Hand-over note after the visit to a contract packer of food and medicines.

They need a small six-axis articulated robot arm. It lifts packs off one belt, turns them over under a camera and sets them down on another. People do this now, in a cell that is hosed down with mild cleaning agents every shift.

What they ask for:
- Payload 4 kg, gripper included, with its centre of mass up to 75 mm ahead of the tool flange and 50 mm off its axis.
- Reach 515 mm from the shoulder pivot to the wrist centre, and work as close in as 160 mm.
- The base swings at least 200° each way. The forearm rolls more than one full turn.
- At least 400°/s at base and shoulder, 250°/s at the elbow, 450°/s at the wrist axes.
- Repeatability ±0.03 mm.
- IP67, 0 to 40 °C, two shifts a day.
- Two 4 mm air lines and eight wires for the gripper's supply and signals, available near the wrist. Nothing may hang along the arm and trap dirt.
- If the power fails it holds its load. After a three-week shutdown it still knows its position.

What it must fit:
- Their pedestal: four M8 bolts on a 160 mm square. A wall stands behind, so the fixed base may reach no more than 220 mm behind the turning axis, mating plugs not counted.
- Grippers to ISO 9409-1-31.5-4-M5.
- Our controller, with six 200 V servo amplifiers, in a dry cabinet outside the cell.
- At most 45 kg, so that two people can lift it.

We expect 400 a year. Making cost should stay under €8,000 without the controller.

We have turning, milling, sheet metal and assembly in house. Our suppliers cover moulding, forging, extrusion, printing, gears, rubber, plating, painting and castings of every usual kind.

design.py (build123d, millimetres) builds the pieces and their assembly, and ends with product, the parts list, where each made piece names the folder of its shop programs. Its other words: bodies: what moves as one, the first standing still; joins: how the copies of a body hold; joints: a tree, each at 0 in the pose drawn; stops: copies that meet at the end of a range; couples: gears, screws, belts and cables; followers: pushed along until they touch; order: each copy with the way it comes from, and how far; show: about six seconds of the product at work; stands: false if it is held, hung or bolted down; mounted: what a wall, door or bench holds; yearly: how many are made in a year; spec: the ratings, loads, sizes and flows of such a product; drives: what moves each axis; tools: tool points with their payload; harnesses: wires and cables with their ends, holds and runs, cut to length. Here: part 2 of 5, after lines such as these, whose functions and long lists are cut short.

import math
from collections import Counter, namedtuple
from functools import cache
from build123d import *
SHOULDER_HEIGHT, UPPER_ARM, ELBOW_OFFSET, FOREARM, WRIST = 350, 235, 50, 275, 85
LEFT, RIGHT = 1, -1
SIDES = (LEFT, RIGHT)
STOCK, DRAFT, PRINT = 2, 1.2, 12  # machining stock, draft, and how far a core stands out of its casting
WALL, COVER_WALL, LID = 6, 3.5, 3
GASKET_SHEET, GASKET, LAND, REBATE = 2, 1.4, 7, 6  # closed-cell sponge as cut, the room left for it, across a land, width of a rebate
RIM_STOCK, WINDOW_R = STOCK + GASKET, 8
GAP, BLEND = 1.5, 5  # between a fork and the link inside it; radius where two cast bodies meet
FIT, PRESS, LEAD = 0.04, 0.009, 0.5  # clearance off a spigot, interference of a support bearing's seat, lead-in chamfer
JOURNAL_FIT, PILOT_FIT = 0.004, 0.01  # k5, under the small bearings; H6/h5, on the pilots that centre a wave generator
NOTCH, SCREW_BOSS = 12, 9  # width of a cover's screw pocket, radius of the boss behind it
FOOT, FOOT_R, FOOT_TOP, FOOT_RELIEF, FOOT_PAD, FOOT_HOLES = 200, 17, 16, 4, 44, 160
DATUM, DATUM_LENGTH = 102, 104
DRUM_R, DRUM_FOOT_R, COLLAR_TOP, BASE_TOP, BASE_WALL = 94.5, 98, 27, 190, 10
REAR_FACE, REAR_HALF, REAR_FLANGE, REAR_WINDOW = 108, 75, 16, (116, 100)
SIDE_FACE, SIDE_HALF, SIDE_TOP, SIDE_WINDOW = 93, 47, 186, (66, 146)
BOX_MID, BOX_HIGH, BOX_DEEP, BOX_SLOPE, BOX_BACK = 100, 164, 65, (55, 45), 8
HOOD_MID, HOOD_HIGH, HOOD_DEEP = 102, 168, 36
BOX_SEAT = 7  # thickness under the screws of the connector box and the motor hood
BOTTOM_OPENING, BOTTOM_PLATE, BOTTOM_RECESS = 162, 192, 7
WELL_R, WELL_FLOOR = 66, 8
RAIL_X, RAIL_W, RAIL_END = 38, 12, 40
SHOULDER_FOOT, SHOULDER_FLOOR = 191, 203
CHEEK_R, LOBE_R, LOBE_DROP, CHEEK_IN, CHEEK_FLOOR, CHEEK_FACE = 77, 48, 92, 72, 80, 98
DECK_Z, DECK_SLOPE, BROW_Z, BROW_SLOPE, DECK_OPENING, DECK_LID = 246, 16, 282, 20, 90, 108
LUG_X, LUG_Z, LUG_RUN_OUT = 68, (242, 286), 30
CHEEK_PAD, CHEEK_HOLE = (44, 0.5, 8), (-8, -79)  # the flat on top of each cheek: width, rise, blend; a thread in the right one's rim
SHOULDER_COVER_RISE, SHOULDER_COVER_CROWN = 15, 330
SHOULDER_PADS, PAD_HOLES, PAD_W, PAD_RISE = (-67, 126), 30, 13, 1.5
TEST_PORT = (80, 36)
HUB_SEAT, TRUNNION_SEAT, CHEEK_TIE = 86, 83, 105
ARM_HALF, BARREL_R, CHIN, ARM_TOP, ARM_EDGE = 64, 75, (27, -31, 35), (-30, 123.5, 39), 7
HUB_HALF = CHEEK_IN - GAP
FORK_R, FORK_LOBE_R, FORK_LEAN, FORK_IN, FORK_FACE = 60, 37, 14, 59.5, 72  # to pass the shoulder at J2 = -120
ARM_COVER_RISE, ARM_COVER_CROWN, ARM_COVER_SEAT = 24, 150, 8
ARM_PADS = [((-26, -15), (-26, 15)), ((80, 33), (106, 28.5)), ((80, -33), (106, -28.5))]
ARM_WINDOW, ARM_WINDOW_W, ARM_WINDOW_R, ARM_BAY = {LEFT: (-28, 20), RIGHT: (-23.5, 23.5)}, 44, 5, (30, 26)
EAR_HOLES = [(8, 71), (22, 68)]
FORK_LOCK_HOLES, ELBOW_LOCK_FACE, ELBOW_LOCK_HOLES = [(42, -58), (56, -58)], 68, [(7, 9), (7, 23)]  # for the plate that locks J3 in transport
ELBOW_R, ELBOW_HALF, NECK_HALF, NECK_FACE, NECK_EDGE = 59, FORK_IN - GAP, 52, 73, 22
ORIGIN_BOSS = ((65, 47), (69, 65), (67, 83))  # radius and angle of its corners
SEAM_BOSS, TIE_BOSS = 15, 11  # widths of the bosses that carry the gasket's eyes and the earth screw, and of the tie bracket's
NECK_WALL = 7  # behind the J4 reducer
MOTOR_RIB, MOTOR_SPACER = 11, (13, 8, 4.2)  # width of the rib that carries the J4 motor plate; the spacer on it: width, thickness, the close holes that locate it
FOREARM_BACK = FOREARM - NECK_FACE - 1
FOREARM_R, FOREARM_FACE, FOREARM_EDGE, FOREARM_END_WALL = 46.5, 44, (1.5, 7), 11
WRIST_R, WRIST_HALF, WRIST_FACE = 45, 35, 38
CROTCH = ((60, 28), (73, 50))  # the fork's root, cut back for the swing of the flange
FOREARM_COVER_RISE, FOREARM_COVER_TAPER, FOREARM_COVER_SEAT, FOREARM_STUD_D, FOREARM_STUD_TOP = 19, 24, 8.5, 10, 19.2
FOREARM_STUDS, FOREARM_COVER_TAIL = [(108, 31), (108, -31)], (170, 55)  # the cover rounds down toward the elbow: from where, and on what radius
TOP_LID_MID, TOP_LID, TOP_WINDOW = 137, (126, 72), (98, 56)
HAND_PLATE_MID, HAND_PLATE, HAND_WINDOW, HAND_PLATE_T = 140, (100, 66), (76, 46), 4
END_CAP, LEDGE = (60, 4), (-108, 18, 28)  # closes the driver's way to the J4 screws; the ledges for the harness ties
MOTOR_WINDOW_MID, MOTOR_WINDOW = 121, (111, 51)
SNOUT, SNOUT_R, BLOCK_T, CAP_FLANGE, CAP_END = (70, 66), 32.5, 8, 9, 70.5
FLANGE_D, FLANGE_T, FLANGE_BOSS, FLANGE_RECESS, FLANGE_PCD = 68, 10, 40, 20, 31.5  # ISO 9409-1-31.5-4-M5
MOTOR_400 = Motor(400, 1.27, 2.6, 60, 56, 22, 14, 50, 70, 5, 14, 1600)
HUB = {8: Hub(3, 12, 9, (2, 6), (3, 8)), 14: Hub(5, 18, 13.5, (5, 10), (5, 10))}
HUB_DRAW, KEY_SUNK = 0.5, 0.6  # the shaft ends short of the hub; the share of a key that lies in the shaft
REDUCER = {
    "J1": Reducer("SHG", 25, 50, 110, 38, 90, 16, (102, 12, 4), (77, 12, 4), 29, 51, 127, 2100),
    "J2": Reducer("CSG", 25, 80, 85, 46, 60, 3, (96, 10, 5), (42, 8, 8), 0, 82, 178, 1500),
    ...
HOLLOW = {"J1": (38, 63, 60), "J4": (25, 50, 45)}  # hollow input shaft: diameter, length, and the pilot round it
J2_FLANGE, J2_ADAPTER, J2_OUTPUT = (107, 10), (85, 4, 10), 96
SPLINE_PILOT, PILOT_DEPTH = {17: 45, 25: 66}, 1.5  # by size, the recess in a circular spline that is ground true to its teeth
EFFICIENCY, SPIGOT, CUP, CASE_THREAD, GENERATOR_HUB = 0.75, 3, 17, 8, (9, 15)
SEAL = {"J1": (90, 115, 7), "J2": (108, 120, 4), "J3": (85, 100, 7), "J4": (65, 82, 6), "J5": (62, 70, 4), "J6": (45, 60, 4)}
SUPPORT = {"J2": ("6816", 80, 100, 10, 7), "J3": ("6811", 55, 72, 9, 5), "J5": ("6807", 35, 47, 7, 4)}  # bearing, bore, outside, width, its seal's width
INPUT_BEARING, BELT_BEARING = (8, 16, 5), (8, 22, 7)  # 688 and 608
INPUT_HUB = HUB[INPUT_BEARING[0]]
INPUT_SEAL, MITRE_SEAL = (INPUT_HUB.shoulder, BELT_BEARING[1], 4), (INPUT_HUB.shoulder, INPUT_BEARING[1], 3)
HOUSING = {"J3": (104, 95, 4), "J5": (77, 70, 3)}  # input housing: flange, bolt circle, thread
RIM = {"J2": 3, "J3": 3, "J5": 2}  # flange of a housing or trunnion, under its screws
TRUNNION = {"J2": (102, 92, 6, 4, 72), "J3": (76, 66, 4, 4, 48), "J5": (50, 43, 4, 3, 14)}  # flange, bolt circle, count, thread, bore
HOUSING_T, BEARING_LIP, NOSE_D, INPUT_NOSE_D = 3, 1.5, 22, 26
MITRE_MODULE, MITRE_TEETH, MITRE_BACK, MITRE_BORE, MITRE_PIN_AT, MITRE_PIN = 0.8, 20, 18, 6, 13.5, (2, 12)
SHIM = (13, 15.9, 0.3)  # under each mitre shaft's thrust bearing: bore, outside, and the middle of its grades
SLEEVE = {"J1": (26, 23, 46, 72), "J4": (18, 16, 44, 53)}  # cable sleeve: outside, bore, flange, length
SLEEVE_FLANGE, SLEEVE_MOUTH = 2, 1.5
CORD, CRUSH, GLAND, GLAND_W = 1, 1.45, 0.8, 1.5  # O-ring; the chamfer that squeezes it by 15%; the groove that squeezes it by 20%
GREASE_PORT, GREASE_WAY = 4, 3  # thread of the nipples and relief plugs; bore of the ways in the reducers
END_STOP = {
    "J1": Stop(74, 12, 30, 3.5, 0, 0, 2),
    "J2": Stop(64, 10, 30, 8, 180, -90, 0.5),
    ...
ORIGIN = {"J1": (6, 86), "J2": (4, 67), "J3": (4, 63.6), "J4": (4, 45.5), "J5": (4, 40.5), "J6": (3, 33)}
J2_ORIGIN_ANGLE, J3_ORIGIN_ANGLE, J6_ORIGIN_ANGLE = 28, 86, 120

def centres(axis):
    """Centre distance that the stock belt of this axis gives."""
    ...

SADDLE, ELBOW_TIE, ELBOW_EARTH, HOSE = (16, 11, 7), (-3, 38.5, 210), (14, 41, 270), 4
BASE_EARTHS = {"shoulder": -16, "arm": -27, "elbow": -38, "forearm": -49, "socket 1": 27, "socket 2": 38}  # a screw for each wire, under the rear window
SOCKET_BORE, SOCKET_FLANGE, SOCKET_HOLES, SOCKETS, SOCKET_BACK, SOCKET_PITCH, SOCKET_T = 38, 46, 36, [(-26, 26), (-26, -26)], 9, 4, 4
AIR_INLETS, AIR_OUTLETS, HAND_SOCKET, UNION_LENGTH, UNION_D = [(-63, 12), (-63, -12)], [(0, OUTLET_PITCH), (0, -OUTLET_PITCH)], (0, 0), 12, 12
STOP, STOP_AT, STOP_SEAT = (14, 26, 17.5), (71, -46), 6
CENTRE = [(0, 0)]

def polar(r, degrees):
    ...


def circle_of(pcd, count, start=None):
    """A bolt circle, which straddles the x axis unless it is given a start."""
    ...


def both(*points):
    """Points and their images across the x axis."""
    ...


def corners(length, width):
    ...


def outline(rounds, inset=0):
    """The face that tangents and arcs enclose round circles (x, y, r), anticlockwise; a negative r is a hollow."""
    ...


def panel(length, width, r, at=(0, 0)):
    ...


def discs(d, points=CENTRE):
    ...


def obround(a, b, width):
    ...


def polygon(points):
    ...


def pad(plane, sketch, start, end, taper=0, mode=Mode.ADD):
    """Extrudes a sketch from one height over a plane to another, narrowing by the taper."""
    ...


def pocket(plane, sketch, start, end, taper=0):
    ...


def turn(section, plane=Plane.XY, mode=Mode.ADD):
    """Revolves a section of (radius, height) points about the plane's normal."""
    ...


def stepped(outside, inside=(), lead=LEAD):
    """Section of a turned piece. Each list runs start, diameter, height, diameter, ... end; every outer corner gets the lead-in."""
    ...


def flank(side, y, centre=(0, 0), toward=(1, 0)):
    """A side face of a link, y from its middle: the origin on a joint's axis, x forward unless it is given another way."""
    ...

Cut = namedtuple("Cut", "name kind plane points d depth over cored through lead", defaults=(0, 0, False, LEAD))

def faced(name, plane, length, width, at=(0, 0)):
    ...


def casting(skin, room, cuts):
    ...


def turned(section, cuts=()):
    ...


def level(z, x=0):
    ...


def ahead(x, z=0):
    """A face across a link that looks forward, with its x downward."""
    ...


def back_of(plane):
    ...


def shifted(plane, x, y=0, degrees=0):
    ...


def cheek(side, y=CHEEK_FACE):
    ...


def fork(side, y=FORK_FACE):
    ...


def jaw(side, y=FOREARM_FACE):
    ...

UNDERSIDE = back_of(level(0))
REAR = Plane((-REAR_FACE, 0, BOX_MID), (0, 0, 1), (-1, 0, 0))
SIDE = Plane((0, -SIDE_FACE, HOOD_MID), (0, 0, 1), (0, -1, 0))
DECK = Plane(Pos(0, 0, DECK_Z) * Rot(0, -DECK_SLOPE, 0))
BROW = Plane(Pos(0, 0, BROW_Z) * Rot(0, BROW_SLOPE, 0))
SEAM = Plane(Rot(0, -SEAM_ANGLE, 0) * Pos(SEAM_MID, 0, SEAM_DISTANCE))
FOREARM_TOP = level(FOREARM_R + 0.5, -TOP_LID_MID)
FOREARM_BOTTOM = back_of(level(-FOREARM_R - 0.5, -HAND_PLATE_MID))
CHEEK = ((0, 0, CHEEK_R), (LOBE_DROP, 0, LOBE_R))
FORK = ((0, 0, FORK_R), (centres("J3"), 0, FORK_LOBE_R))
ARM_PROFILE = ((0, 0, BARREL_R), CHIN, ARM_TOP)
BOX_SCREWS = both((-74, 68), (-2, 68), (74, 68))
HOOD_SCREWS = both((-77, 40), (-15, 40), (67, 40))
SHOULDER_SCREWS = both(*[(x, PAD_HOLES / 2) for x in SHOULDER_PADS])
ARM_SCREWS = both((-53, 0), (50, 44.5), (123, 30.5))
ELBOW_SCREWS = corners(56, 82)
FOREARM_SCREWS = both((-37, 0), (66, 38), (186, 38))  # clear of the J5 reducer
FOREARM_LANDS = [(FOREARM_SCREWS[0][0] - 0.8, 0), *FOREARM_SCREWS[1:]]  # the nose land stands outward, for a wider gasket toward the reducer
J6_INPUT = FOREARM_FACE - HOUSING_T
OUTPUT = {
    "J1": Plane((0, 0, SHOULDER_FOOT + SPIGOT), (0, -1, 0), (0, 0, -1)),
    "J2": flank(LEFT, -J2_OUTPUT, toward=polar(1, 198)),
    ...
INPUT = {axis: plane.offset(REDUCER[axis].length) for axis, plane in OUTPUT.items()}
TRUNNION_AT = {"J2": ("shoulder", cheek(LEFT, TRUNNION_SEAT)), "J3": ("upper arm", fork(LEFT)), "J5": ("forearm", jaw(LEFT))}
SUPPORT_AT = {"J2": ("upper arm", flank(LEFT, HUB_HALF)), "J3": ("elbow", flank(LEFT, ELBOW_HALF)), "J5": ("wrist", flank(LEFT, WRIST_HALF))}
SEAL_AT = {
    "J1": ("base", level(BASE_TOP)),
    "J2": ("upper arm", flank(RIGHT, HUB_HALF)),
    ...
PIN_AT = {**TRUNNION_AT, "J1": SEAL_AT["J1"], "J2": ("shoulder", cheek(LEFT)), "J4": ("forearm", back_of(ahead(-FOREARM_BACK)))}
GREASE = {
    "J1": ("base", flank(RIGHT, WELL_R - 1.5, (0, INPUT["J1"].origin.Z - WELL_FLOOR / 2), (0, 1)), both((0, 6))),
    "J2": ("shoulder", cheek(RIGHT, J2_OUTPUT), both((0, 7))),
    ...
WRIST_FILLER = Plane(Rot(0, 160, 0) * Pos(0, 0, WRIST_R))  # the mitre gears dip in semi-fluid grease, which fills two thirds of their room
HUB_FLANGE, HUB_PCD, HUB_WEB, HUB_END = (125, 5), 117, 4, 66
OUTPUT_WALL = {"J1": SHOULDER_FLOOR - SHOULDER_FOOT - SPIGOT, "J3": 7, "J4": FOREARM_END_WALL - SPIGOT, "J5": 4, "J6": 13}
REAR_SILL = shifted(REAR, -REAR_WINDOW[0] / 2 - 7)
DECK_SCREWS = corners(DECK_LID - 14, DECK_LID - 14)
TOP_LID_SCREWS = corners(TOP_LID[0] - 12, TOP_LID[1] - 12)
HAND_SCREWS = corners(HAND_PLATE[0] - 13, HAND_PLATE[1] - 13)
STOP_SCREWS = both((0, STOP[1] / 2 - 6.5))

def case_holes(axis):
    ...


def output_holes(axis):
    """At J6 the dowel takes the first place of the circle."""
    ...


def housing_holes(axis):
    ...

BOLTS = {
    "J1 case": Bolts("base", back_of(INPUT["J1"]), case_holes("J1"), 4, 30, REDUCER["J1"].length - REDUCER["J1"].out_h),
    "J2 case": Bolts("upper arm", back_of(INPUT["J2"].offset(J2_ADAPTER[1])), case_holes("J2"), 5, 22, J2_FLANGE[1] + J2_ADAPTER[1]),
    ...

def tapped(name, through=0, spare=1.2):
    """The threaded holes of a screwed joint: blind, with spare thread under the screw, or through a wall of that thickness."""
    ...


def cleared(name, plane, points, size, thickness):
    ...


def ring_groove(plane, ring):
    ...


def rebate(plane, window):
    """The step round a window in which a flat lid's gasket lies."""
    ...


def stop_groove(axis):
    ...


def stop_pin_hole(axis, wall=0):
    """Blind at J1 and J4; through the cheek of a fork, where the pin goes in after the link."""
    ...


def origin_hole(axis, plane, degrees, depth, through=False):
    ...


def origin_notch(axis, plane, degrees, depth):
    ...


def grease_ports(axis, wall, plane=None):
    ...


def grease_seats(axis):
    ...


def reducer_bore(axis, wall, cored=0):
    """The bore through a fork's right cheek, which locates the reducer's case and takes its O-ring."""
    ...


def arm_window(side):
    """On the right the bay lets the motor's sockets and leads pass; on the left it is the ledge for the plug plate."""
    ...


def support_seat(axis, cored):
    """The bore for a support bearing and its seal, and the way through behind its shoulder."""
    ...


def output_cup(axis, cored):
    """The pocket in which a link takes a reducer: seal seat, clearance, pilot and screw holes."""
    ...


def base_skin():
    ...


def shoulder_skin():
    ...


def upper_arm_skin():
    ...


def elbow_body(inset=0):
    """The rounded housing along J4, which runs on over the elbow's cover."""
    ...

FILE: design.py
@cache
def elbow_skin():
    with BuildPart() as part:
        add(elbow_body())
        for side in SIDES:
            turn([(0, 0), (ELBOW_R + 1.3, 0), (ELBOW_R, ELBOW_HALF + STOCK), (0, ELBOW_HALF + STOCK)], flank(side, 0, toward=(-1, 1)))
        fillet([part.edges().sort_by_distance((0, side * NECK_HALF, ELBOW_R))[0] for side in SIDES], BLEND)
        boss = [(24, 27, 3), *((*polar(r, degrees), 3) for r, degrees in ORIGIN_BOSS), (3, 45, 3)]  # round the J3 origin hole, blended into the side
        pad(Plane.XZ, outline(boss), -30, 1 - ELBOW_HALF, DRAFT)
        pad(Plane.XZ, outline(boss, -3.5), 1 - NECK_HALF, -2.5 - NECK_HALF, 45)
        pad(flank(LEFT, 0), panel(20, 24, 3, (ELBOW_LOCK_FACE - 10, 2)), 0, 32, DRAFT)  # the elbow's lug for the J3 shipping lock
        split(bisect_by=SEAM.offset(STOCK), keep=Keep.BOTTOM)
    return part.part


def forearm_rounds(r=FOREARM_R, back=FOREARM_BACK, corner=12):
    return (0, 0, r), (back - corner, corner - r, corner), (back - corner, r - corner, corner)


@cache
def forearm_skin():
    with BuildPart() as part:
        drop, run = FOREARM_EDGE
        for side in SIDES:
            profile = outline(forearm_rounds(back=FOREARM_BACK + 20))
            pad(jaw(side, 0), profile, 0, FOREARM_FACE - run)
            pad(jaw(side, 0), profile, FOREARM_FACE - run, FOREARM_FACE + STOCK, math.degrees(math.atan(drop / run)))
        split(bisect_by=ahead(-FOREARM_BACK - STOCK), keep=Keep.TOP)
        pad(FOREARM_TOP, panel(*TOP_LID, 6), -2, STOCK, 2 * DRAFT)
        pad(FOREARM_BOTTOM, panel(*HAND_PLATE, 6), -2, STOCK, 2 * DRAFT)
        gap = [*CROTCH, (-FOREARM_R - 5, CROTCH[1][1])]
        pocket(jaw(LEFT, 0), polygon(gap + [(x, -y) for x, y in gap[::-1]]), -WRIST_HALF - GAP, WRIST_HALF + GAP)
    return part.part


@cache
def wrist_skin():
    with BuildPart() as part:
        pad(Plane.XZ, discs(2 * WRIST_R), -WRIST_HALF - STOCK, WRIST_HALF + STOCK)
        split(bisect_by=ahead(WRIST_FACE + STOCK), keep=Keep.BOTTOM)
        pad(ahead(0), panel(*SNOUT, 6), 0, WRIST_FACE + STOCK)
    return part.part


def crowned(rounds, rise, crown, edge, inset=0):
    """A teardrop with drafted sides and a top that is arched across it; with an inset, the room under it."""
    with BuildPart() as part:
        pad(Plane.XY, outline(rounds, inset), -RIM_STOCK - inset / 2, rise + 5, 3)
        pad(Plane.YZ, discs(2 * (crown - inset), [(0, rise - crown)]), -200, 200, mode=Mode.INTERSECT)
        fillet(part.faces().filter_by(GeomType.CYLINDER).sort_by(SortBy.AREA)[-1].edges(), edge)
    return part.part


def raised_pad(a, b, rise, crown):
    """A flat pad between two holes on an arched cover."""
    pad(Plane.XY, obround(a, b, PAD_W + 1.5), pad_top(a, b, rise, crown) - 7, pad_top(a, b, rise, crown), 8)


def pad_top(a, b, rise, crown):
    return round(rise + PAD_RISE - ((a[1] + b[1]) / 2) ** 2 / (2 * crown) * 0.8, 1)


@cache
def shoulder_cover_skin():
    with BuildPart() as part:
        add(crowned(CHEEK, SHOULDER_COVER_RISE, SHOULDER_COVER_CROWN, 4))
        for a, b in zip(SHOULDER_SCREWS[::2], SHOULDER_SCREWS[1::2]):
            raised_pad(a, b, SHOULDER_COVER_RISE, SHOULDER_COVER_CROWN)
    return part.part


@cache
def arm_cover_skin():
    with BuildPart() as part:
        add(crowned(FORK, ARM_COVER_RISE, ARM_COVER_CROWN, 6))
        for a, b in ARM_PADS:
            raised_pad(a, b, ARM_COVER_RISE, ARM_COVER_CROWN)
    return part.part


FOREARM_RIM = forearm_rounds(FOREARM_R - FOREARM_EDGE[0] + 0.5, FOREARM_BACK, 16)


def forearm_cover_body(inset=0):
    with BuildPart() as part:
        pad(Plane.XY, outline(FOREARM_RIM, inset - 0.6), -RIM_STOCK - inset / 4, FOREARM_COVER_RISE - inset + 1, FOREARM_COVER_TAPER)
        start, r = FOREARM_COVER_TAIL
        pad(Plane.XZ, obround((-FOOT, FOREARM_COVER_RISE - r), (start, FOREARM_COVER_RISE - r), 2 * (r - inset)), -FOOT, FOOT, mode=Mode.INTERSECT)
        top = part.faces().filter_by(lambda f: f.normal_at().Z > 0.9)
        fillet([e for e in top.edges() if sum(e in f.edges() for f in top) == 1], 6 - inset)
    return part.part


@cache
def forearm_cover_skin():
    with BuildPart() as part:
        add(forearm_cover_body())
        pad(Plane.XY, discs(FOREARM_STUD_D, FOREARM_STUDS), FOREARM_COVER_RISE - 3, FOREARM_STUD_TOP, 10)
    return part.part


@cache
def elbow_cover_skin():
    with BuildPart() as part:
        add(elbow_body().moved(SEAM.offset(GASKET).location.inverse()))
        pad(Plane.XY, panel(FOOT, 2 * NECK_HALF - 0.05, 0), -RIM_STOCK, NECK_HALF, DRAFT, Mode.INTERSECT)
    return part.part


def grooved_cup(length, width, deep, screws, inset, back, slope=None):
    """A rectangular cover with a groove down its side to each screw; with an inset, the room inside it."""
    with BuildPart() as part:
        pad(Plane.XY, panel(length - 2 * inset, width - 2 * inset, 0), -RIM_STOCK - inset, deep - back, 1.5)
        if slope:
            run, drop = slope
            edge = length / 2 - 1.3 * inset
            pocket(Plane.XZ, polygon([(edge + drop / 5, deep - 1.2 * run), (edge + drop / 5, deep), (edge - drop, deep)]), -width, width)
        fillet(part.edges().filter_by(lambda e: e.center().Z > 0), 2.5 if inset else 5)
        for x, y in screws:
            ends = [(x, y), (x, 2 * y)] if abs(x) < length / 2 - NOTCH - 3 * inset else [(x, y), (2 * x, y), (x, 2 * y)][:: 1 if x * y > 0 else -1]
            floor = -2 * PRINT if inset else BOX_SEAT + STOCK
            pocket(Plane.XY, outline([(*p, 5.3 + 0.85 * inset + deep / 48) for p in ends]), deep + 1, floor, DRAFT)
    return part.part


@cache
def connector_box_skin():
    return grooved_cup(BOX_HIGH, 2 * REAR_HALF, BOX_DEEP + STOCK, BOX_SCREWS, 0, 0, BOX_SLOPE)


@cache
def motor_hood_skin():
    return grooved_cup(HOOD_HIGH, 2 * SIDE_HALF, HOOD_DEEP, HOOD_SCREWS, 0, 0)


# ---------------------------------------------------------------- links: machining and piece
@cache
def base_room():
    with BuildPart() as part:
        ceiling, seat, rails = BASE_TOP - BASE_WALL, INPUT["J1"].origin.Z, BOLTS["J1 plate"].face.origin.Z
        mouth = BOTTOM_OPENING / 2
        turn([(0, -PRINT), (mouth - 1, -PRINT), (mouth, FOOT_TOP + 2), (DRUM_FOOT_R - BASE_WALL, COLLAR_TOP), (DRUM_R - BASE_WALL, ceiling), (WELL_R, ceiling), (WELL_R, seat - WELL_FLOOR), (0, seat - WELL_FLOOR)])
        fillet(part.edges().group_by(Axis.Z)[-1], BLEND)
        pad(REAR, panel(*REAR_WINDOW, 8), -50, PRINT)
        pad(REAR, panel(70, 2 * (REAR_HALF - BASE_WALL), 6, (42, 0)), -60, -REAR_FLANGE)
        pad(SIDE, panel(*SIDE_WINDOW[::-1], 4), -30, PRINT)
        pocket(Plane.XY, discs(2 * WELL_R), seat - WELL_FLOOR, BASE_TOP)
        for side in SIDES:  # rails for the J1 motor plate
            pocket(Plane.XY, panel(RAIL_W, 60, 3, (side * RAIL_X, -RAIL_END - 30)), rails + STOCK, BASE_TOP)
        pocket(BOLTS["J1 plate"].face, discs(RAIL_W - 1, BOLTS["J1 plate"].points), -4, STOCK)
        for degrees in (0, 60, 120):  # ribs between the reducer's well and the drum's wall
            pocket(shifted(Plane.XY, 0, 0, degrees), panel(40, WALL, 0, (WELL_R + 15, 0)), seat - 4, BASE_TOP)
        pocket(Plane.XY, obround((WELL_R, 0), (DRUM_R, 0), 26), BASE_TOP - END_STOP["J1"].length - 3, BASE_TOP)  # boss of the stop pin
        turn(stepped((seat - 2 * WELL_FLOOR, HOLLOW["J1"][2] - 2 * STOCK, seat + STOCK, REDUCER["J1"].d - 1, BASE_TOP + PRINT), lead=0))
    return part.part


def base_cuts():
    seat, posts, cored = BOLTS["J1 case"].face, BOLTS["J1 plate"], HOLLOW["J1"][2] - 2 * STOCK
    strip = DATUM_LENGTH / 2 + 4
    return [
        faced("foot pads", UNDERSIDE, FOOT + 4, FOOT + 4),
        Cut("bottom plate recess", "pocket", UNDERSIDE, CENTRE, BOTTOM_PLATE + 2, BOTTOM_RECESS, cored=BOTTOM_OPENING - 2),
        Cut("gasket rebate", "pocket", BOLTS["bottom plate"].face, CENTRE, BOTTOM_OPENING + 2 * REBATE, GASKET, cored=BOTTOM_OPENING - 2),
        Cut("datum faces", "slot", UNDERSIDE, [((DATUM + 9, -strip), (DATUM + 9, strip)), ((-strip, -DATUM - 9), (strip, -DATUM - 9))], 18, FOOT_TOP),
        cleared("foot bolts", UNDERSIDE, corners(FOOT_HOLES, FOOT_HOLES), 8, FOOT_TOP),
        tapped("bottom plate"),
        faced("top", level(BASE_TOP), 2 * DRUM_R + 2, 2 * DRUM_R + 2),
        Cut("J1 seal seat", "bore", level(BASE_TOP), CENTRE, *SEAL["J1"][1:], cored=REDUCER["J1"].d - 1),
        Cut("J1 reducer well", "pocket", level(BASE_TOP - SEAL["J1"][2]), CENTRE, SEAL["J1"][1] - 2, BASE_TOP - SEAL["J1"][2] - seat.origin.Z - STOCK, cored=REDUCER["J1"].d - 1),
        Cut("J1 reducer seat", "pocket", seat.offset(STOCK), CENTRE, SEAL["J1"][1] - 2, STOCK, cored=cored),
        Cut("J1 reducer pilot", "bore", seat, CENTRE, HOLLOW["J1"][2] + FIT, WELL_FLOOR, cored=cored, through=True),
        tapped("J1 case", WELL_FLOOR),
        stop_pin_hole("J1"),
        origin_hole("J1", level(BASE_TOP), 0, 8),
        Cut("threads for accessories", "tap", level(BASE_TOP - 2), both((8 - REAR_FACE, 30), (8 - REAR_FACE, 52)), 6, 10),
        tapped("bonding screw"),
        faced("rear flange", REAR, BOX_HIGH + 32, 2 * REAR_HALF + 6, (-3, 0)),
        *map(tapped, ("connector box", "battery plate", "base tie")),
        tapped("earth of arm")._replace(name="earth screws", plane=REAR_SILL, points=[(0, y) for y in sorted(BASE_EARTHS.values())]),
        faced("side flange", SIDE, HOOD_HIGH + 3, 2 * SIDE_HALF + 4),
        tapped("motor hood"),
        grease_seats("J1"),
        grease_ports("J1", 6)._replace(through=False),
        Cut("grease ways", "drill", GREASE["J1"][1].offset(-7), GREASE["J1"][2], GREASE_WAY, WELL_R - HOLLOW["J1"][2] / 2 - 7, through=True),
        Cut("motor posts", "spot", posts.face.offset(STOCK), posts.points, 14, STOCK, 0.5),
        tapped("J1 plate"),
    ]


def make_base():
    return casting(base_skin(), base_room(), base_cuts())


@cache
def shoulder_room():
    with BuildPart() as part:
        pad(Plane.XY, discs(2 * (DRUM_R - BASE_WALL)) & panel(FOOT, 2 * (CHEEK_FLOOR - WALL), 0), SHOULDER_FLOOR + STOCK, BROW_Z)
        pocket(DECK, panel(300, 300, 0), -1 - WALL, 100)
        pocket(BROW, panel(300, 300, 0), -WALL, 100)
        fillet(part.edges(), 3)
        pocket(DECK, discs(14, DECK_SCREWS), -14, 0)
        pocket(shifted(BROW, *STOP_AT), obround(*STOP_SCREWS, 14), -13, 0)
        pocket(Plane.XY, discs(16, [(ORIGIN["J1"][1], 0)]), SHOULDER_FOOT, BROW_Z)
        turn([(DRUM_R, SHOULDER_FLOOR), (DRUM_R, SHOULDER_FLOOR + 5.5), (58, SHOULDER_FLOOR + 5.5), (50, SHOULDER_FLOOR)], mode=Mode.SUBTRACT)  # the floor is thicker over the stop slider
        turn(stepped((SHOULDER_FOOT - PRINT, SLEEVE["J1"][2] - 10, SHOULDER_FLOOR + 5, DECK_OPENING, BROW_Z), lead=0))
        for side, seat, boss, bore in ((LEFT, TRUNNION_SEAT, TRUNNION["J2"][0], SUPPORT["J2"][1]), (RIGHT, HUB_SEAT, 2 * CHEEK_R - 8, SEAL["J2"][0])):
            with BuildPart():
                face = cheek(side, 0)
                pad(face, outline(CHEEK, WALL), CHEEK_FLOOR, CHEEK_FACE + PRINT)
                fillet(faces().sort_by(Axis(face.origin, face.z_dir))[0].edges(), 2.5)
                pocket(face, discs(16, SHOULDER_SCREWS), CHEEK_IN, CHEEK_FACE + STOCK)
                pocket(face, discs(boss), CHEEK_IN, seat + STOCK)
                if side == LEFT:  # pad for the harness holders, boss of the stop pin, and the passage from the drum
                    pocket(face, obround((55, 0), (CHEEK_TIE, 0), 16), CHEEK_IN, seat + STOCK)
                    pocket(face, obround((-50, 0), (-CHEEK_R, 0), 22), CHEEK_IN, seat)
                    pocket(face, obround((-END_STOP["J2"].r, 0), (-CHEEK_R, 0), 20), CHEEK_IN, CHEEK_FACE + STOCK)
                    pad(face, panel(23, 40, 6, (CHEEK_TIE + 18.5, 0)), 50, CHEEK_FACE - 14)
                pad(face, discs(bore - 2 * STOCK), CHEEK_IN - 2, CHEEK_FACE)
    return part.part


def shoulder_cuts():
    foot, unit, length = back_of(level(SHOULDER_FOOT)), REDUCER["J1"], CHEEK_R + LOBE_DROP + LOBE_R + 4
    left, right = cheek(LEFT, TRUNNION_SEAT), cheek(RIGHT, HUB_SEAT)
    return [
        faced("underside", foot, 2 * DRUM_R + 2, 2 * DRUM_R + 2),
        Cut("J1 output pilot", "bore", foot, CENTRE, unit.out_d + FIT, SPIGOT, cored=SLEEVE["J1"][2] - 10),
        Cut("sleeve recess", "pocket", foot.offset(-SPIGOT), CENTRE, SLEEVE["J1"][2] + 0.2, SLEEVE_FLANGE, cored=SLEEVE["J1"][2] - 10),
        ring_groove(foot.offset(-SPIGOT), "J1 output"),
        *stop_groove("J1"),
        origin_hole("J1", foot, 0, 20),
        Cut("way for the setting pin", "drill", level(SHOULDER_FOOT + 62), [(ORIGIN["J1"][1], 0)], ORIGIN["J1"][0] + 0.5, 43),
        cleared("J1 output", foot.offset(-SPIGOT), output_holes("J1"), 4, OUTPUT_WALL["J1"] + STOCK),
        Cut("J1 screw seats", "spot", level(SHOULDER_FLOOR + STOCK), output_holes("J1"), 9, STOCK, 0.5),
        faced("deck", DECK, DECK_LID + 2, DECK_LID + 2),
        Cut("gasket rebate", "pocket", DECK, CENTRE, DECK_OPENING + 2 * REBATE, GASKET, cored=DECK_OPENING - 8),
        *(faced("cheek", cheek(side), length, 2 * CHEEK_R + 4, (length / 2 - CHEEK_R - 2, 0)) for side in SIDES),
        *(tapped(f"shoulder cover {side}") for side in SIDES),
        Cut("trunnion seat", "pocket", left.offset(STOCK), CENTRE, TRUNNION["J2"][0] + 3, STOCK, cored=SUPPORT["J2"][1] - 2 * STOCK),
        Cut("harness pad", "slot", left.offset(STOCK), [((50, 0), (CHEEK_TIE + 1, 0))], 20, STOCK),
        Cut("trunnion pilot", "bore", left, CENTRE, SUPPORT["J2"][1] + FIT, TRUNNION_SEAT - CHEEK_IN, cored=SUPPORT["J2"][1] - 2 * STOCK, through=True, lead=CRUSH),
        stop_pin_hole("J2", CHEEK_FACE - CHEEK_IN),
        Cut("hub seat", "pocket", cheek(RIGHT), CENTRE, HUB_FLANGE[0] + 0.6, CHEEK_FACE - HUB_SEAT, cored=SEAL["J2"][0] - 2 * STOCK),
        Cut("hub pilot", "bore", right, CENTRE, SEAL["J2"][0] + FIT, HUB_SEAT - CHEEK_IN, cored=SEAL["J2"][0] - 2 * STOCK, through=True, lead=CRUSH),
        origin_hole("J2", right.offset(STOCK), 90 + J2_ORIGIN_ANGLE, HUB_SEAT + STOCK - CHEEK_IN, True),
        *map(tapped, ("J2 trunnion", "J2 hub", "shoulder tie", "shoulder earth", "cheek saddle", "deck lid", "J2 stop")),
        Cut("lifting bracket", "tap", ahead(LUG_X, LUG_Z[0] + 9), both((0, CHEEK_IN + 6), (0, CHEEK_IN + 17)), 5, 9),
        Cut("cable clamp", "tap", ahead(CHEEK_R, SHOULDER_HEIGHT), [CHEEK_HOLE], 4, 6),
    ]


def make_shoulder():
    return casting(shoulder_skin(), shoulder_room(), shoulder_cuts())


@cache
def upper_arm_room():
    with BuildPart() as part:
        seat = -BOLTS["J2 case"].face.origin.Y
        pad(Plane.XZ, outline(ARM_PROFILE, WALL), WALL + 1 - ARM_HALF, ARM_HALF - WALL - 1)
        fillet(part.edges().filter_by(Axis.Y, reverse=True), 4)
        pocket(flank(RIGHT, 0), discs(J2_FLANGE[0] + 2 * WALL), seat - 14, CHEEK_IN)
        pocket(flank(LEFT, 0), discs(SUPPORT["J2"][2] + 2 * WALL), HUB_HALF - sum(SUPPORT["J2"][3:]) - 4, CHEEK_IN)
        turn(stepped((0, J2_ADAPTER[0] - 2 * STOCK, seat + STOCK, J2_FLANGE[0] - 2 * STOCK, HUB_HALF + PRINT), lead=0), flank(RIGHT, 0))
        pad(flank(LEFT, 0), discs(SUPPORT["J2"][2] - 9), 30, HUB_HALF + PRINT)
        for side, (start, end) in ARM_WINDOW.items():
            pad(fork(side, 0), panel(end - start - 2 * STOCK, ARM_WINDOW_W - 2 * STOCK, ARM_WINDOW_R, (centres("J3") + (start + end) / 2, 0)), 0, FORK_FACE + PRINT)
        for side, bore in ((LEFT, SUPPORT["J3"][1]), (RIGHT, REDUCER["J3"].d)):
            pad(fork(side, 0), discs(bore - 2 * STOCK), FORK_IN - 2, FORK_FACE + PRINT)
    return part.part


def upper_arm_cuts():
    seat, length = BOLTS["J2 case"].face, FORK_R + centres("J3") + FORK_LOBE_R + 4
    return [
        *(faced("fork", fork(side), length, 2 * FORK_R + 44, (length / 2 - FORK_R - 2, 0)) for side in SIDES),
        *(Cut("hub face", "pocket", flank(side, HUB_HALF + STOCK), CENTRE, 2 * CHEEK_R + 4, STOCK, 0.5, SUPPORT["J2"][2] - 9) for side in SIDES),
        *support_seat("J2", SUPPORT["J2"][2] - 9),
        *stop_groove("J2"),
        Cut("J2 seal seat", "bore", SEAL_AT["J2"][1], CENTRE, *SEAL["J2"][1:], cored=J2_FLANGE[0] - 2 * STOCK),
        Cut("room for the hub's end", "pocket", SEAL_AT["J2"][1].offset(-SEAL["J2"][2]), CENTRE, SEAL["J2"][0] + 2, HUB_HALF - SEAL["J2"][2] - HUB_END + 1, cored=J2_FLANGE[0] - 2 * STOCK),
        Cut("J2 reducer seat", "bore", flank(RIGHT, HUB_END - 1), CENTRE, J2_FLANGE[0] + FIT, HUB_END - 1 + seat.origin.Y, cored=J2_ADAPTER[0] - 2 * STOCK),
        origin_hole("J2", SEAL_AT["J2"][1], J2_ORIGIN_ANGLE, 26, True),
        Cut("way for the J2 motor", "bore", seat, CENTRE, J2_ADAPTER[0] + FIT, 15, cored=J2_ADAPTER[0] - 2 * STOCK, lead=CRUSH),
        Cut("trunnion pilot", "bore", fork(LEFT), CENTRE, SUPPORT["J3"][1] + FIT, FORK_FACE - FORK_IN, cored=SUPPORT["J3"][1] - 2 * STOCK, through=True, lead=CRUSH),
        reducer_bore("J3", FORK_FACE - FORK_IN, REDUCER["J3"].d - 2 * STOCK),
        *arm_window(LEFT),
        *arm_window(RIGHT),
        *map(tapped, ("J2 case", "J3 housing", "J3 plate", "J3 trunnion", "arm tie", "arm earth", "arm plugs", "fork saddle", "arm cover 1", "arm cover -1")),
        Cut("cable lug", "tap", fork(LEFT), EAR_HOLES, 4, FORK_FACE - FORK_IN, through=True),
        Cut("tooling hole", "drill", Plane((ARM_TOP[0], -28, ARM_TOP[1]), z_dir=(1, 0, 2)).offset(ARM_TOP[2]), CENTRE, 4, 2.5),
        Cut("shipping lock", "tap", fork(LEFT), FORK_LOCK_HOLES, 5, WALL, through=True),
        stop_pin_hole("J3", FORK_FACE - FORK_IN),
        origin_hole("J3", fork(LEFT), J3_ORIGIN_ANGLE, FORK_FACE - FORK_IN, True),
    ]


def make_upper_arm():
    return casting(upper_arm_skin(), upper_arm_room(), upper_arm_cuts())

@cache
def elbow_room():
    with BuildPart() as part:
        seat, rib, wall = INPUT["J4"].origin.X, BOLTS["J4 plate"], -OUTPUT["J3"].origin.Y
        add(elbow_body(WALL - 1))
        pad(Plane.XZ, discs(2 * (ELBOW_R - WALL)), -36, 36)
        split(bisect_by=ahead(seat - NECK_WALL), keep=Keep.BOTTOM)
        pocket(flank(RIGHT, 0), discs(SEAL["J3"][1]), wall - OUTPUT_WALL["J3"] - STOCK, FORK_IN)
        pocket(flank(LEFT, 0), discs(SUPPORT["J3"][2] + 2 * WALL), ELBOW_HALF - sum(SUPPORT["J3"][3:]) - 4, FORK_IN)
        pocket(flank(LEFT, 0), discs(2 * ELBOW_R - WALL), ELBOW_HALF - END_STOP["J3"].depth - WALL + 1, FORK_IN)  # floor of the stop groove
        pocket(rib.face, obround(*rib.points, MOTOR_RIB), -NECK_WALL, STOCK)
        for width, places in ((SEAM_BOSS, (*ELBOW_SCREWS, ELBOW_EARTH)), (TIE_BOSS, (ELBOW_TIE,))):
            for x, y, *_ in places:
                pocket(SEAM, obround((x, y), (x, 2 * y), width), -14, STOCK)
        turn(stepped((seat - 10, HOLLOW["J4"][2] - 2 * STOCK, seat + STOCK, REDUCER["J4"].d - 3, NECK_FACE + PRINT), lead=0), ahead(0, ELBOW_OFFSET))
        turn(stepped((0, 16, wall + 2.5 + STOCK, REDUCER["J3"].d - 3, ELBOW_HALF + PRINT), lead=0), flank(RIGHT, 0))
        pad(flank(LEFT, 0), discs(SUPPORT["J3"][2] - 9), 0, ELBOW_HALF + PRINT)
    return part.part


def elbow_cuts():
    face, seat, rib, cored = SEAL_AT["J4"][1], BOLTS["J4 case"].face, BOLTS["J4 plate"], HOLLOW["J4"][2] - 2 * STOCK
    (top, y), (bottom, _) = rib.points
    return [
        faced("neck", face, 2 * NECK_HALF + 4, 2 * NECK_HALF + 4),
        Cut("J4 seal seat", "bore", face, CENTRE, *SEAL["J4"][1:], cored=REDUCER["J4"].d - 3),
        Cut("J4 reducer well", "pocket", face.offset(-SEAL["J4"][2]), CENTRE, REDUCER["J4"].d + 0.5, NECK_FACE - SEAL["J4"][2] - seat.origin.X - STOCK, cored=REDUCER["J4"].d - 3),
        Cut("J4 reducer seat", "pocket", seat.offset(STOCK), CENTRE, REDUCER["J4"].d + 0.5, STOCK, cored=cored),
        Cut("J4 reducer pilot", "bore", seat, CENTRE, HOLLOW["J4"][2] + FIT, seat.origin.X - rib.face.origin.X, cored=cored, through=True),
        tapped("J4 case", NECK_WALL),
        grease_ports("J4", NECK_WALL, seat),
        *stop_groove("J4"),
        origin_notch("J4", face, 0, END_STOP["J4"].depth + 1.7),
        Cut("shipping lock", "tap", ahead(ELBOW_LOCK_FACE), ELBOW_LOCK_HOLES, 5, 10),
        *(faced("barrel", flank(side, ELBOW_HALF), 2 * ELBOW_R + 4, 2 * ELBOW_R + 4) for side in SIDES),
        *support_seat("J3", SUPPORT["J3"][2] - 9),
        *stop_groove("J3"),
        origin_hole("J3", SUPPORT_AT["J3"][1], 180 + FORK_LEAN + J3_ORIGIN_ANGLE, 5),
        *output_cup("J3", REDUCER["J3"].d - 3),
        faced("cover seam", SEAM, 140, 2 * FORK_IN + 4),
        *map(tapped, ("elbow cover", "elbow tie", "elbow earth")),
        Cut("motor rib", "spot", rib.face.offset(STOCK), [(top + k * (bottom - top) / 4, y) for k in range(5)], MOTOR_SPACER[0], STOCK, 0.5),
        tapped("J4 plate"),
        grease_seats("J4"),
    ]


def make_elbow():
    return casting(elbow_skin(), elbow_room(), elbow_cuts())


@cache
def forearm_room():
    with BuildPart() as part:
        inner, back = FOREARM_R - WALL + 1, FOREARM_BACK - FOREARM_END_WALL - STOCK
        half = [(CROTCH[0][0] + 5, CROTCH[0][1] - 2), (CROTCH[1][0] + 1, inner), (back, inner)]
        pad(jaw(LEFT, 0), polygon(half + [(x, -y) for x, y in half[::-1]]), -WRIST_HALF, WRIST_HALF)
        fillet(part.edges(), 3)
        for plane, points in ((FOREARM_TOP, TOP_LID_SCREWS), (FOREARM_BOTTOM, HAND_SCREWS), *((jaw(side), FOREARM_SCREWS[-2:]) for side in SIDES)):  # bosses keep the screw holes blind
            for x, y in points:
                pocket(plane, obround((x, y), (x, 2 * y), 11), -13, 0)
        pad(jaw(LEFT, 0), panel(*MOTOR_WINDOW, 4, (MOTOR_WINDOW_MID, 0)), -FOREARM_FACE - PRINT, FOREARM_FACE + PRINT)
        for x, y in both(LEDGE[:2]):
            pocket(level(LEDGE[2]), obround((x, y), (x, 3 * y), SADDLE[0]) & panel(3 * FOOT, 2 * WRIST_HALF + 8, 0), -WALL, STOCK)
        stop = END_STOP["J4"]
        pocket(PIN_AT["J4"][1], obround(polar(stop.r, stop.own), polar(2 * stop.r, stop.own), 12), -stop.length - 2, 0)  # boss of the stop pin
        pad(FOREARM_TOP, panel(*TOP_WINDOW, WINDOW_R), -8, PRINT)
        pad(FOREARM_BOTTOM, panel(*HAND_WINDOW, WINDOW_R), -8, PRINT)
        pad(ahead(-CROTCH[0][0]), discs(END_CAP[0] - 2 * STOCK), -10, 1)
        pad(ahead(0), discs(SLEEVE["J4"][2] - 10), -FOREARM_BACK - PRINT, 2 - back)
    return part.part


def forearm_cuts():
    end, unit, way = back_of(ahead(-FOREARM_BACK)), REDUCER["J4"], SLEEVE["J4"][2] - 6
    length, thick = FOREARM_BACK + FOREARM_R + 6, FOREARM_FACE - WRIST_HALF - GAP
    return [
        faced("rear end", end, 2 * FOREARM_R + 8, 2 * FOREARM_R + 4),
        Cut("J4 output pilot", "bore", end, CENTRE, unit.out_d + FIT, SPIGOT, cored=way - 2 * STOCK),
        Cut("sleeve recess", "pocket", end.offset(-SPIGOT), CENTRE, SLEEVE["J4"][2] + 0.2, SLEEVE_FLANGE, cored=way - 2 * STOCK),
        Cut("cable way", "pocket", end.offset(-SPIGOT - SLEEVE_FLANGE), CENTRE, way, OUTPUT_WALL["J4"], cored=way - 2 * STOCK),
        Cut("J4 screw seats", "back", end.offset(-FOREARM_END_WALL), CENTRE, unit.out[0] + 8, 3, cored=way),
        ring_groove(end.offset(-SPIGOT), "J4 output"),
        cleared("J4 output", end.offset(-SPIGOT), output_holes("J4"), 3, OUTPUT_WALL["J4"]),
        stop_pin_hole("J4"),
        origin_notch("J4", end, 0, 4),
        Cut("end cap seat", "back", ahead(1 - CROTCH[0][0]), CENTRE, END_CAP[0], 10, cored=END_CAP[0] - 2 * STOCK),
        *(faced("side", jaw(side), length, 2 * FOREARM_R + 2, (length / 2 - FOREARM_R - 2, 0)) for side in SIDES),
        Cut("trunnion pilot", "bore", jaw(LEFT), CENTRE, SUPPORT["J5"][1] + FIT, thick, through=True, lead=CRUSH),
        reducer_bore("J5", thick),
        stop_pin_hole("J5", thick),
        origin_hole("J5", jaw(LEFT), 0, thick, True),
        *(tapped(name, spare=0.8) for name in ("J5 housing", "J5 trunnion")),  # blind: the far side of these walls is wet
        *(tapped(name, thick + GAP) for name in ("J5 plate", "J6 plate", "hand plug")),
        *(tapped(f"forearm cover {side}") for side in SIDES),
        *(tapped(f"nose screw {side}", thick) for side in SIDES),
        faced("lid seat", FOREARM_TOP, TOP_LID[0] + 4, TOP_LID[1] + 4),
        faced("hand plate seat", FOREARM_BOTTOM, HAND_PLATE[0] + 4, HAND_PLATE[1] + 4),
        *map(tapped, ("forearm lid", "hand plate")),
        tapped("forearm earth", thick + GAP),
        rebate(FOREARM_TOP, TOP_WINDOW),
        rebate(FOREARM_BOTTOM, HAND_WINDOW),
        Cut("ledges", "spot", level(LEDGE[2] + STOCK), both(LEDGE[:2]), SADDLE[0] + 2.5, STOCK, 0.5),
        *(tapped(name, WALL) for name in ("forearm saddle", "return saddle")),
    ]


def make_forearm():
    return casting(forearm_skin(), forearm_room(), forearm_cuts())


@cache
def wrist_room():
    with BuildPart() as part:
        wall = OUTPUT["J5"].origin.Y
        turn(stepped((-WRIST_HALF - PRINT, REDUCER["J5"].d - 3, wall - 1.5 - STOCK, 12, wall + OUTPUT_WALL["J5"] + STOCK, SUPPORT["J5"][2] - 9, WRIST_HALF + PRINT), lead=0), flank(LEFT, 0, toward=(-1, 0)))
        pad(flank(LEFT, 0), discs(2 * (WRIST_R - 8)) & panel(60, 80, 0, (-10, 0)), wall + OUTPUT_WALL["J5"] + STOCK, 19)
    return part.part


def wrist_cuts():
    face = ahead(WRIST_FACE)
    return [
        *(faced("side", flank(side, WRIST_HALF), 2 * WRIST_R + 4, 2 * WRIST_R + 4) for side in SIDES),
        *support_seat("J5", SUPPORT["J5"][2] - 9),
        *stop_groove("J5"),
        origin_hole("J5", SUPPORT_AT["J5"][1], 180, 5),
        *output_cup("J5", REDUCER["J5"].d - 3),
        faced("snout face", face, SNOUT[0] + 6, SNOUT[0] + 6),
        Cut("J6 block pilot", "bore", face, CENTRE, REDUCER["J6"].d + FIT, 4, lead=CRUSH),
        Cut("way for the J6 shaft", "pocket", face.offset(-4), CENTRE, NOSE_D + 1.5, WRIST_FACE - MITRE_BACK - 2),
        Cut("filler", "tap", WRIST_FILLER, CENTRE, 6, 10, through=True),
        tapped("snout"),
    ]


def make_wrist():
    return casting(wrist_skin(), wrist_room(), wrist_cuts())


# ---------------------------------------------------------------- covers; their rim lies on z = 0
def rim_cuts(skin, screws, seat, land_places=None):
    box, lands = skin.bounding_box(), UNDERSIDE.offset(GASKET)
    return [
        faced("lands", lands, round(box.size.X) + 8, round(box.size.Y) + 4, (round(box.center().X), 0)),
        Cut("gasket face", "lands", lands, land_places or screws, LAND, GASKET),
        cleared("screw holes", lands, screws, 4, GASKET + seat + 0.5),
    ]


def outward(point, reach):
    """From a screw out through the nearest side of its cover."""
    x, y = point
    return point, ((x, y + math.copysign(reach, y)) if y else (x - reach, y))


@cache
def shoulder_cover_room():
    with BuildPart() as part:
        add(crowned(CHEEK, SHOULDER_COVER_RISE, SHOULDER_COVER_CROWN, 2, COVER_WALL))
        pocket(Plane.XY, discs(18, SHOULDER_SCREWS), SHOULDER_COVER_RISE, -PRINT / 2, 3)
        pocket(Plane.XY, discs(14, [TEST_PORT]), SHOULDER_COVER_RISE, 4, 5)
    return part.part


def shoulder_cover_cuts():
    top = SHOULDER_COVER_RISE + PAD_RISE
    return [
        *rim_cuts(shoulder_cover_skin(), SHOULDER_SCREWS, top - 4.5),
        Cut("screw seats", "spot", level(top), SHOULDER_SCREWS, 7.5, 4.5),
        Cut("leak test port", "tap", level(SHOULDER_COVER_RISE - 1.5), [TEST_PORT], 6, SHOULDER_COVER_RISE - 5.5, through=True),
    ]


def make_shoulder_cover():
    return casting(shoulder_cover_skin(), shoulder_cover_room(), shoulder_cover_cuts())


@cache
def arm_cover_room():
    with BuildPart() as part:
        add(crowned(FORK, ARM_COVER_RISE, ARM_COVER_CROWN, 3, COVER_WALL))
        for point in ARM_SCREWS:
            pocket(Plane.XY, obround(*outward(point, 12), 2 * SCREW_BOSS + 2), ARM_COVER_RISE, -PRINT / 2, 3)
        for a, b in ARM_PADS:
            pocket(Plane.XY, obround(a, b, 11), ARM_COVER_RISE, pad_top(a, b, ARM_COVER_RISE, ARM_COVER_CROWN) - 11, 4)
    return part.part


def arm_cover_cuts():
    return [
        *rim_cuts(arm_cover_skin(), ARM_SCREWS, ARM_COVER_SEAT),
        Cut("screw pockets", "slot", level(ARM_COVER_RISE), [outward(p, 8) for p in ARM_SCREWS], NOTCH, ARM_COVER_RISE - ARM_COVER_SEAT, 0.5),
        *(Cut("cable pad", "tap", level(pad_top(a, b, ARM_COVER_RISE, ARM_COVER_CROWN)), [a, b], 4, 6) for a, b in ARM_PADS),
    ]


def make_arm_cover():
    return casting(arm_cover_skin(), arm_cover_room(), arm_cover_cuts())


@cache
def forearm_cover_room():
    with BuildPart() as part:
        add(forearm_cover_body(COVER_WALL))
        for point in FOREARM_SCREWS:
            pocket(Plane.XY, obround(*outward(point, 12), 2 * SCREW_BOSS + 2), FOREARM_COVER_RISE, -PRINT / 2, 7)
        pocket(Plane.XY, discs(13, FOREARM_STUDS), FOREARM_COVER_RISE, FOREARM_STUD_TOP - 11, 4)
    return part.part


def forearm_cover_cuts():
    return [
        *rim_cuts(forearm_cover_skin(), FOREARM_SCREWS, FOREARM_COVER_SEAT, FOREARM_LANDS),
        Cut("screw pockets", "slot", level(FOREARM_COVER_RISE), [outward(p, 8) for p in FOREARM_SCREWS], NOTCH, FOREARM_COVER_RISE - FOREARM_COVER_SEAT, 0.5),
        Cut("cable studs", "tap", level(FOREARM_STUD_TOP), FOREARM_STUDS, 4, 6),
    ]


def make_forearm_cover():
    return casting(forearm_cover_skin(), forearm_cover_room(), forearm_cover_cuts())


@cache
def elbow_cover_room():
    with BuildPart() as part:
        add(elbow_body(COVER_WALL + 0.5).moved(SEAM.offset(GASKET).location.inverse()))
        split(bisect_by=level(-2 * STOCK), keep=Keep.TOP)
        for x, y in ELBOW_SCREWS:
            pocket(Plane.XY, obround((x, y), (x, 2 * y), 17), 45, -PRINT / 2, 2)
    return part.part


def elbow_cover_cuts():
    return [*rim_cuts(elbow_cover_skin(), ELBOW_SCREWS, BOX_SEAT), Cut("screw pockets", "spot", level(BOX_SEAT + 26), ELBOW_SCREWS, 8, 26, 3)]


def make_elbow_cover():
    return casting(elbow_cover_skin(), elbow_cover_room(), elbow_cover_cuts())


@cache
def connector_box_room():
    return grooved_cup(BOX_HIGH, 2 * REAR_HALF, BOX_DEEP + STOCK, BOX_SCREWS, COVER_WALL + 1, BOX_BACK + STOCK, BOX_SLOPE)


def connector_box_cuts():
    back = level(BOX_DEEP)
    return [
        *rim_cuts(connector_box_skin(), BOX_SCREWS, BOX_SEAT),
        faced("socket face", back, BOX_HIGH, 2 * REAR_HALF),
        Cut("screw seats", "spot", level(BOX_SEAT + STOCK), BOX_SCREWS, 9, STOCK),
        *(Cut("socket bore", "bore", back, [at], SOCKET_BORE + FIT, BOX_BACK, through=True, lead=CRUSH) for at in SOCKETS),
        Cut("socket screws", "tap", back, [(x + u, y + v) for x, y in SOCKETS for u, v in corners(SOCKET_HOLES, SOCKET_HOLES)], 3, tapped("socket 1", spare=0.8).depth),
        Cut("air inlets", "tap", back, AIR_INLETS, 10, BOX_BACK, through=True),
    ]


def make_connector_box():
    return casting(connector_box_skin(), connector_box_room(), connector_box_cuts())


@cache
def motor_hood_room():
    return grooved_cup(HOOD_HIGH, 2 * SIDE_HALF, HOOD_DEEP, HOOD_SCREWS, COVER_WALL + 0.5, COVER_WALL + 0.5)


def motor_hood_cuts():
    return [*rim_cuts(motor_hood_skin(), HOOD_SCREWS, BOX_SEAT), Cut("screw seats", "spot", level(BOX_SEAT + STOCK), HOOD_SCREWS, 9, STOCK)]


def make_motor_hood():
    return casting(motor_hood_skin(), motor_hood_room(), motor_hood_cuts())


def hub_section():
    """Its spigot reaches through the cheek into the upper arm's lip seal, so the reducer and its screws lie in the dry."""
    web, end, unit = J2_OUTPUT - HUB_SEAT, HUB_END - HUB_SEAT, REDUCER["J2"]
    return stepped((end, SEAL["J2"][0] - FIT, 0, *HUB_FLANGE, 100, web + HUB_WEB), (end, 98, -4, unit.d + 3, web - 2, unit.out_d + FIT, web, 25, web + HUB_WEB))


def hub_cuts():
    return [
        cleared("cheek screws", level(HUB_FLANGE[1]), BOLTS["J2 hub"].points, 4, HUB_FLANGE[1]),
        cleared("output screws", level(J2_OUTPUT - HUB_SEAT + HUB_WEB), output_holes("J2"), BOLTS["J2 output"].size, HUB_WEB),
    ]


def make_j2_hub():
    return turned(hub_section(), hub_cuts())


def adapter_section():
    """The spigot for the reducer and the bore for the motor are turned in one chucking; its other diameters are free in the upper arm."""
    boss, flange, length = J2_ADAPTER
    outside = (-PILOT_DEPTH, SPLINE_PILOT[REDUCER["J2"].size] - PILOT_FIT, 0, J2_FLANGE[0] - 0.4, flange, boss - 0.15, length)
    return stepped(outside, (-PILOT_DEPTH, MOTOR_400.pilot + PILOT_FIT, length), 0.3)


def adapter_cuts():
    _, flange, length = J2_ADAPTER
    return [
        cleared("case screws", level(flange), case_holes("J2"), 5, flange),
        Cut("motor screws", "tap", level(length), BOLTS["J2 motor"].points, 5, length, through=True),
        ring_groove(UNDERSIDE, "J2 case"),
        ring_groove(level(length), "J2 motor"),
    ]


def make_j2_adapter():
    return turned(adapter_section(), adapter_cuts())


MITRE_LIP = HOUSING_T - MITRE_SEAL[2] - BEARING_LIP


def bearing_bore(start):
    """A mitre shaft's two bearings go in from the start, up to a shim on a lip that takes the gear's thrust; its seal goes in from the other end."""
    return start, INPUT_BEARING[1] + FIT / 2, MITRE_LIP + SHIM[2], INPUT_BEARING[1] - 2, MITRE_LIP + BEARING_LIP, MITRE_SEAL[1], HOUSING_T


def rim(axis, d, boss):
    """A flange that is turned down round a boss where its screws need a thinner rim."""
    return (0, d, RIM[axis], boss, HOUSING_T) if RIM[axis] < HOUSING_T else (0, d, HOUSING_T)


def trunnion_section(axis):
    """The support bearing floats on its journal: the reducer's bearing alone locates the link."""
    _, journal, _, width, seal = SUPPORT[axis]
    end = SUPPORT_AT[axis][1].origin.Y - width - seal - TRUNNION_AT[axis][1].origin.Y
    outside = (end, journal - FIT / 2, *rim(axis, TRUNNION[axis][0], journal))
    if axis == "J5":  # it carries the cross shaft of J6
        nose = MITRE_BACK - FOREARM_FACE
        return stepped((nose, NOSE_D, *outside), bearing_bore(nose))
    return stepped(outside, (end, TRUNNION[axis][4], HOUSING_T), 1)


def trunnion_cuts(axis):
    return [cleared("screws", level(HOUSING_T), BOLTS[f"{axis} trunnion"].points, TRUNNION[axis][3], HOUSING_T)]


def make_trunnion(axis):
    return turned(trunnion_section(axis), trunnion_cuts(axis))


# An input shaft has a bearing on each side of its wave generator: a 608 right under the pulley, and a 688 that floats in the reducer's output flange
BELT_BEARING_AT = INPUT_HUB.start - BELT_BEARING[2]
NOSE_END = BELT_BEARING_AT - 0.5 - INPUT_SEAL[2]
PILOT_BEARING_AT = -1.5 - CUP - INPUT_BEARING[2]
GENERATOR_KEY_AT = -2 - sum(GENERATOR_HUB) / 2


def housing_section(axis):
    """Its spigot in the circular spline and its bearing's seat are turned in one chucking. It is free in the cheek's bore, where it shuts in the case's O-ring."""
    top, bore, unit = INPUT_HUB.start + BEARING_LIP, BELT_BEARING[1], REDUCER[axis]
    outside = (NOSE_END, INPUT_NOSE_D, -1 - PILOT_DEPTH, SPLINE_PILOT[unit.size] - PILOT_FIT, -1, unit.d - 0.2, 0, HOUSING[axis][0], RIM[axis], INPUT_NOSE_D, top)
    return stepped(outside, (NOSE_END, bore + PILOT_FIT, INPUT_HUB.start, bore - 2.5, top), 0.3)


def housing_cuts(axis):
    """The notch goes through the flange only."""
    seat = UNDERSIDE.offset(1)
    return [
        ring_groove(seat, f"{axis} housing"),
        Cut("notch for the cover's boss", "pocket", level(RIM[axis]), (ARM_SCREWS if axis == "J3" else FOREARM_SCREWS)[:1], 2 * SCREW_BOSS + 2, RIM[axis] + 0.1),
        cleared("case screws", seat, case_holes(axis), 3, RIM[axis] + 1),
        grease_ports(axis, RIM[axis] + 1 + PILOT_DEPTH, seat.offset(PILOT_DEPTH)),
        cleared("flange screws", UNDERSIDE, housing_holes(axis), HOUSING[axis][2], RIM[axis]),
    ]


def make_input_housing(axis):
    return turned(housing_section(axis), housing_cuts(axis))


JOURNAL, COLLAR = INPUT_BEARING[0] + JOURNAL_FIT, INPUT_HUB.shoulder - FIT / 2


def shaft_end(hub):
    return hub.start + hub.length - HUB_DRAW


def key_middle(hub):
    return (hub.start + shaft_end(hub)) / 2


def keyway(d, key, z):
    """In a shaft of that diameter, on its -y side."""
    width, length = key
    return Cut("keyway", "slot", Plane.XZ.offset(d / 2), [((0, z - (length - width) / 2), (0, z + (length - width) / 2))], width, KEY_SUNK * width)


def shaft_end_cuts(d):
    hub = HUB[d]
    return [keyway(d, hub.key, key_middle(hub)), Cut("end screw", "tap", level(shaft_end(hub)), CENTRE, hub.screw[0], hub.screw[1] + 0.7)]


def input_shaft_section():
    return stepped((PILOT_BEARING_AT, JOURNAL, -1 - GENERATOR_HUB[0], COLLAR, BELT_BEARING_AT, JOURNAL, INPUT_HUB.start - 0.2, INPUT_BEARING[0] - FIT / 2, shaft_end(INPUT_HUB)))


def input_shaft_cuts():
    return [*shaft_end_cuts(INPUT_BEARING[0]), keyway(JOURNAL, INPUT_HUB.key, GENERATOR_KEY_AT)]


def make_input_shaft():
    return turned(input_shaft_section(), input_shaft_cuts())


def mitre_shaft_section():
    back = MITRE_BACK - FOREARM_FACE
    return stepped((back - 9.5, MITRE_BORE - FIT / 2, back + 0.2, JOURNAL, MITRE_LIP, INPUT_BEARING[0] + 2, MITRE_LIP + 0.8, COLLAR, INPUT_HUB.start, INPUT_BEARING[0] - FIT / 2, shaft_end(INPUT_HUB)))


def mitre_shaft_cuts():
    return [*shaft_end_cuts(INPUT_BEARING[0]), Cut("cross pin", "drill", Plane.XZ.offset(MITRE_BORE / 2), [(0, MITRE_PIN_AT - FOREARM_FACE)], MITRE_PIN[0], MITRE_BORE, through=True)]


def make_mitre_shaft():
    return turned(mitre_shaft_section(), mitre_shaft_cuts())


def spacer_section():
    """It stands between the inner rings."""
    length = FOREARM_FACE - MITRE_BACK + MITRE_LIP - 2 * INPUT_BEARING[2]
    return stepped((0, INPUT_BEARING[0] + 2.4, length), (0, INPUT_BEARING[0] + 0.1, length), 0.2)


def make_bearing_spacer():
    return turned(spacer_section())


def sleeve_section(axis):
    """The harness bends away over a flared mouth at the flange, and over a blunted lip at the other end."""
    outside, bore, flange, length = SLEEVE[axis]
    *body, _, _, lip, end = stepped((-length, outside, 0, flange, SLEEVE_FLANGE), (-length, bore, SLEEVE_FLANGE), 0.3)
    return [*body, (bore / 2 + SLEEVE_MOUTH, SLEEVE_FLANGE), (bore / 2 + SLEEVE_MOUTH / 3, SLEEVE_FLANGE / 2), (bore / 2, -SLEEVE_FLANGE / 2), lip, end]


def make_cable_sleeve(axis):
    return turned(sleeve_section(axis))


FLANGE_FACE = WRIST - J6_INPUT - REDUCER["J6"].length


def tool_flange_section():
    """It is bedded on the reducer with flange sealant, which closes its bore and screw holes."""
    disc, start = FLANGE_FACE - 4, 0.5 - REDUCER["J6"].out_h
    return stepped((start, SEAL["J6"][0], disc - FLANGE_T, FLANGE_D, disc, FLANGE_BOSS - FIT / 2, FLANGE_FACE), (start, REDUCER["J6"].out_d + FIT, 0, 10, FLANGE_FACE - 6, FLANGE_RECESS, FLANGE_FACE))


def tool_flange_cuts():
    face, seat = level(FLANGE_FACE), OUTPUT_WALL["J6"]
    return [
        Cut("screw seats", "spot", face, output_holes("J6"), 7.5, FLANGE_FACE - seat),
        cleared("output screws", level(seat), output_holes("J6"), 4, seat),
        Cut("tool screws", "tap", face, circle_of(FLANGE_PCD, 4), 5, 9),
        Cut("dowel hole", "ream", face, [(FLANGE_PCD / 2, 0)], 5, FLANGE_FACE, through=True),
        Cut("screws for a hose guide", "tap", face.offset(-4), circle_of(55, 4), 4, 6),
        origin_notch("J6", back_of(face.offset(-4 - FLANGE_T)), -J6_ORIGIN_ANGLE, FLANGE_T / 2),
    ]


def make_tool_flange():
    return turned(tool_flange_section(), tool_flange_cuts())
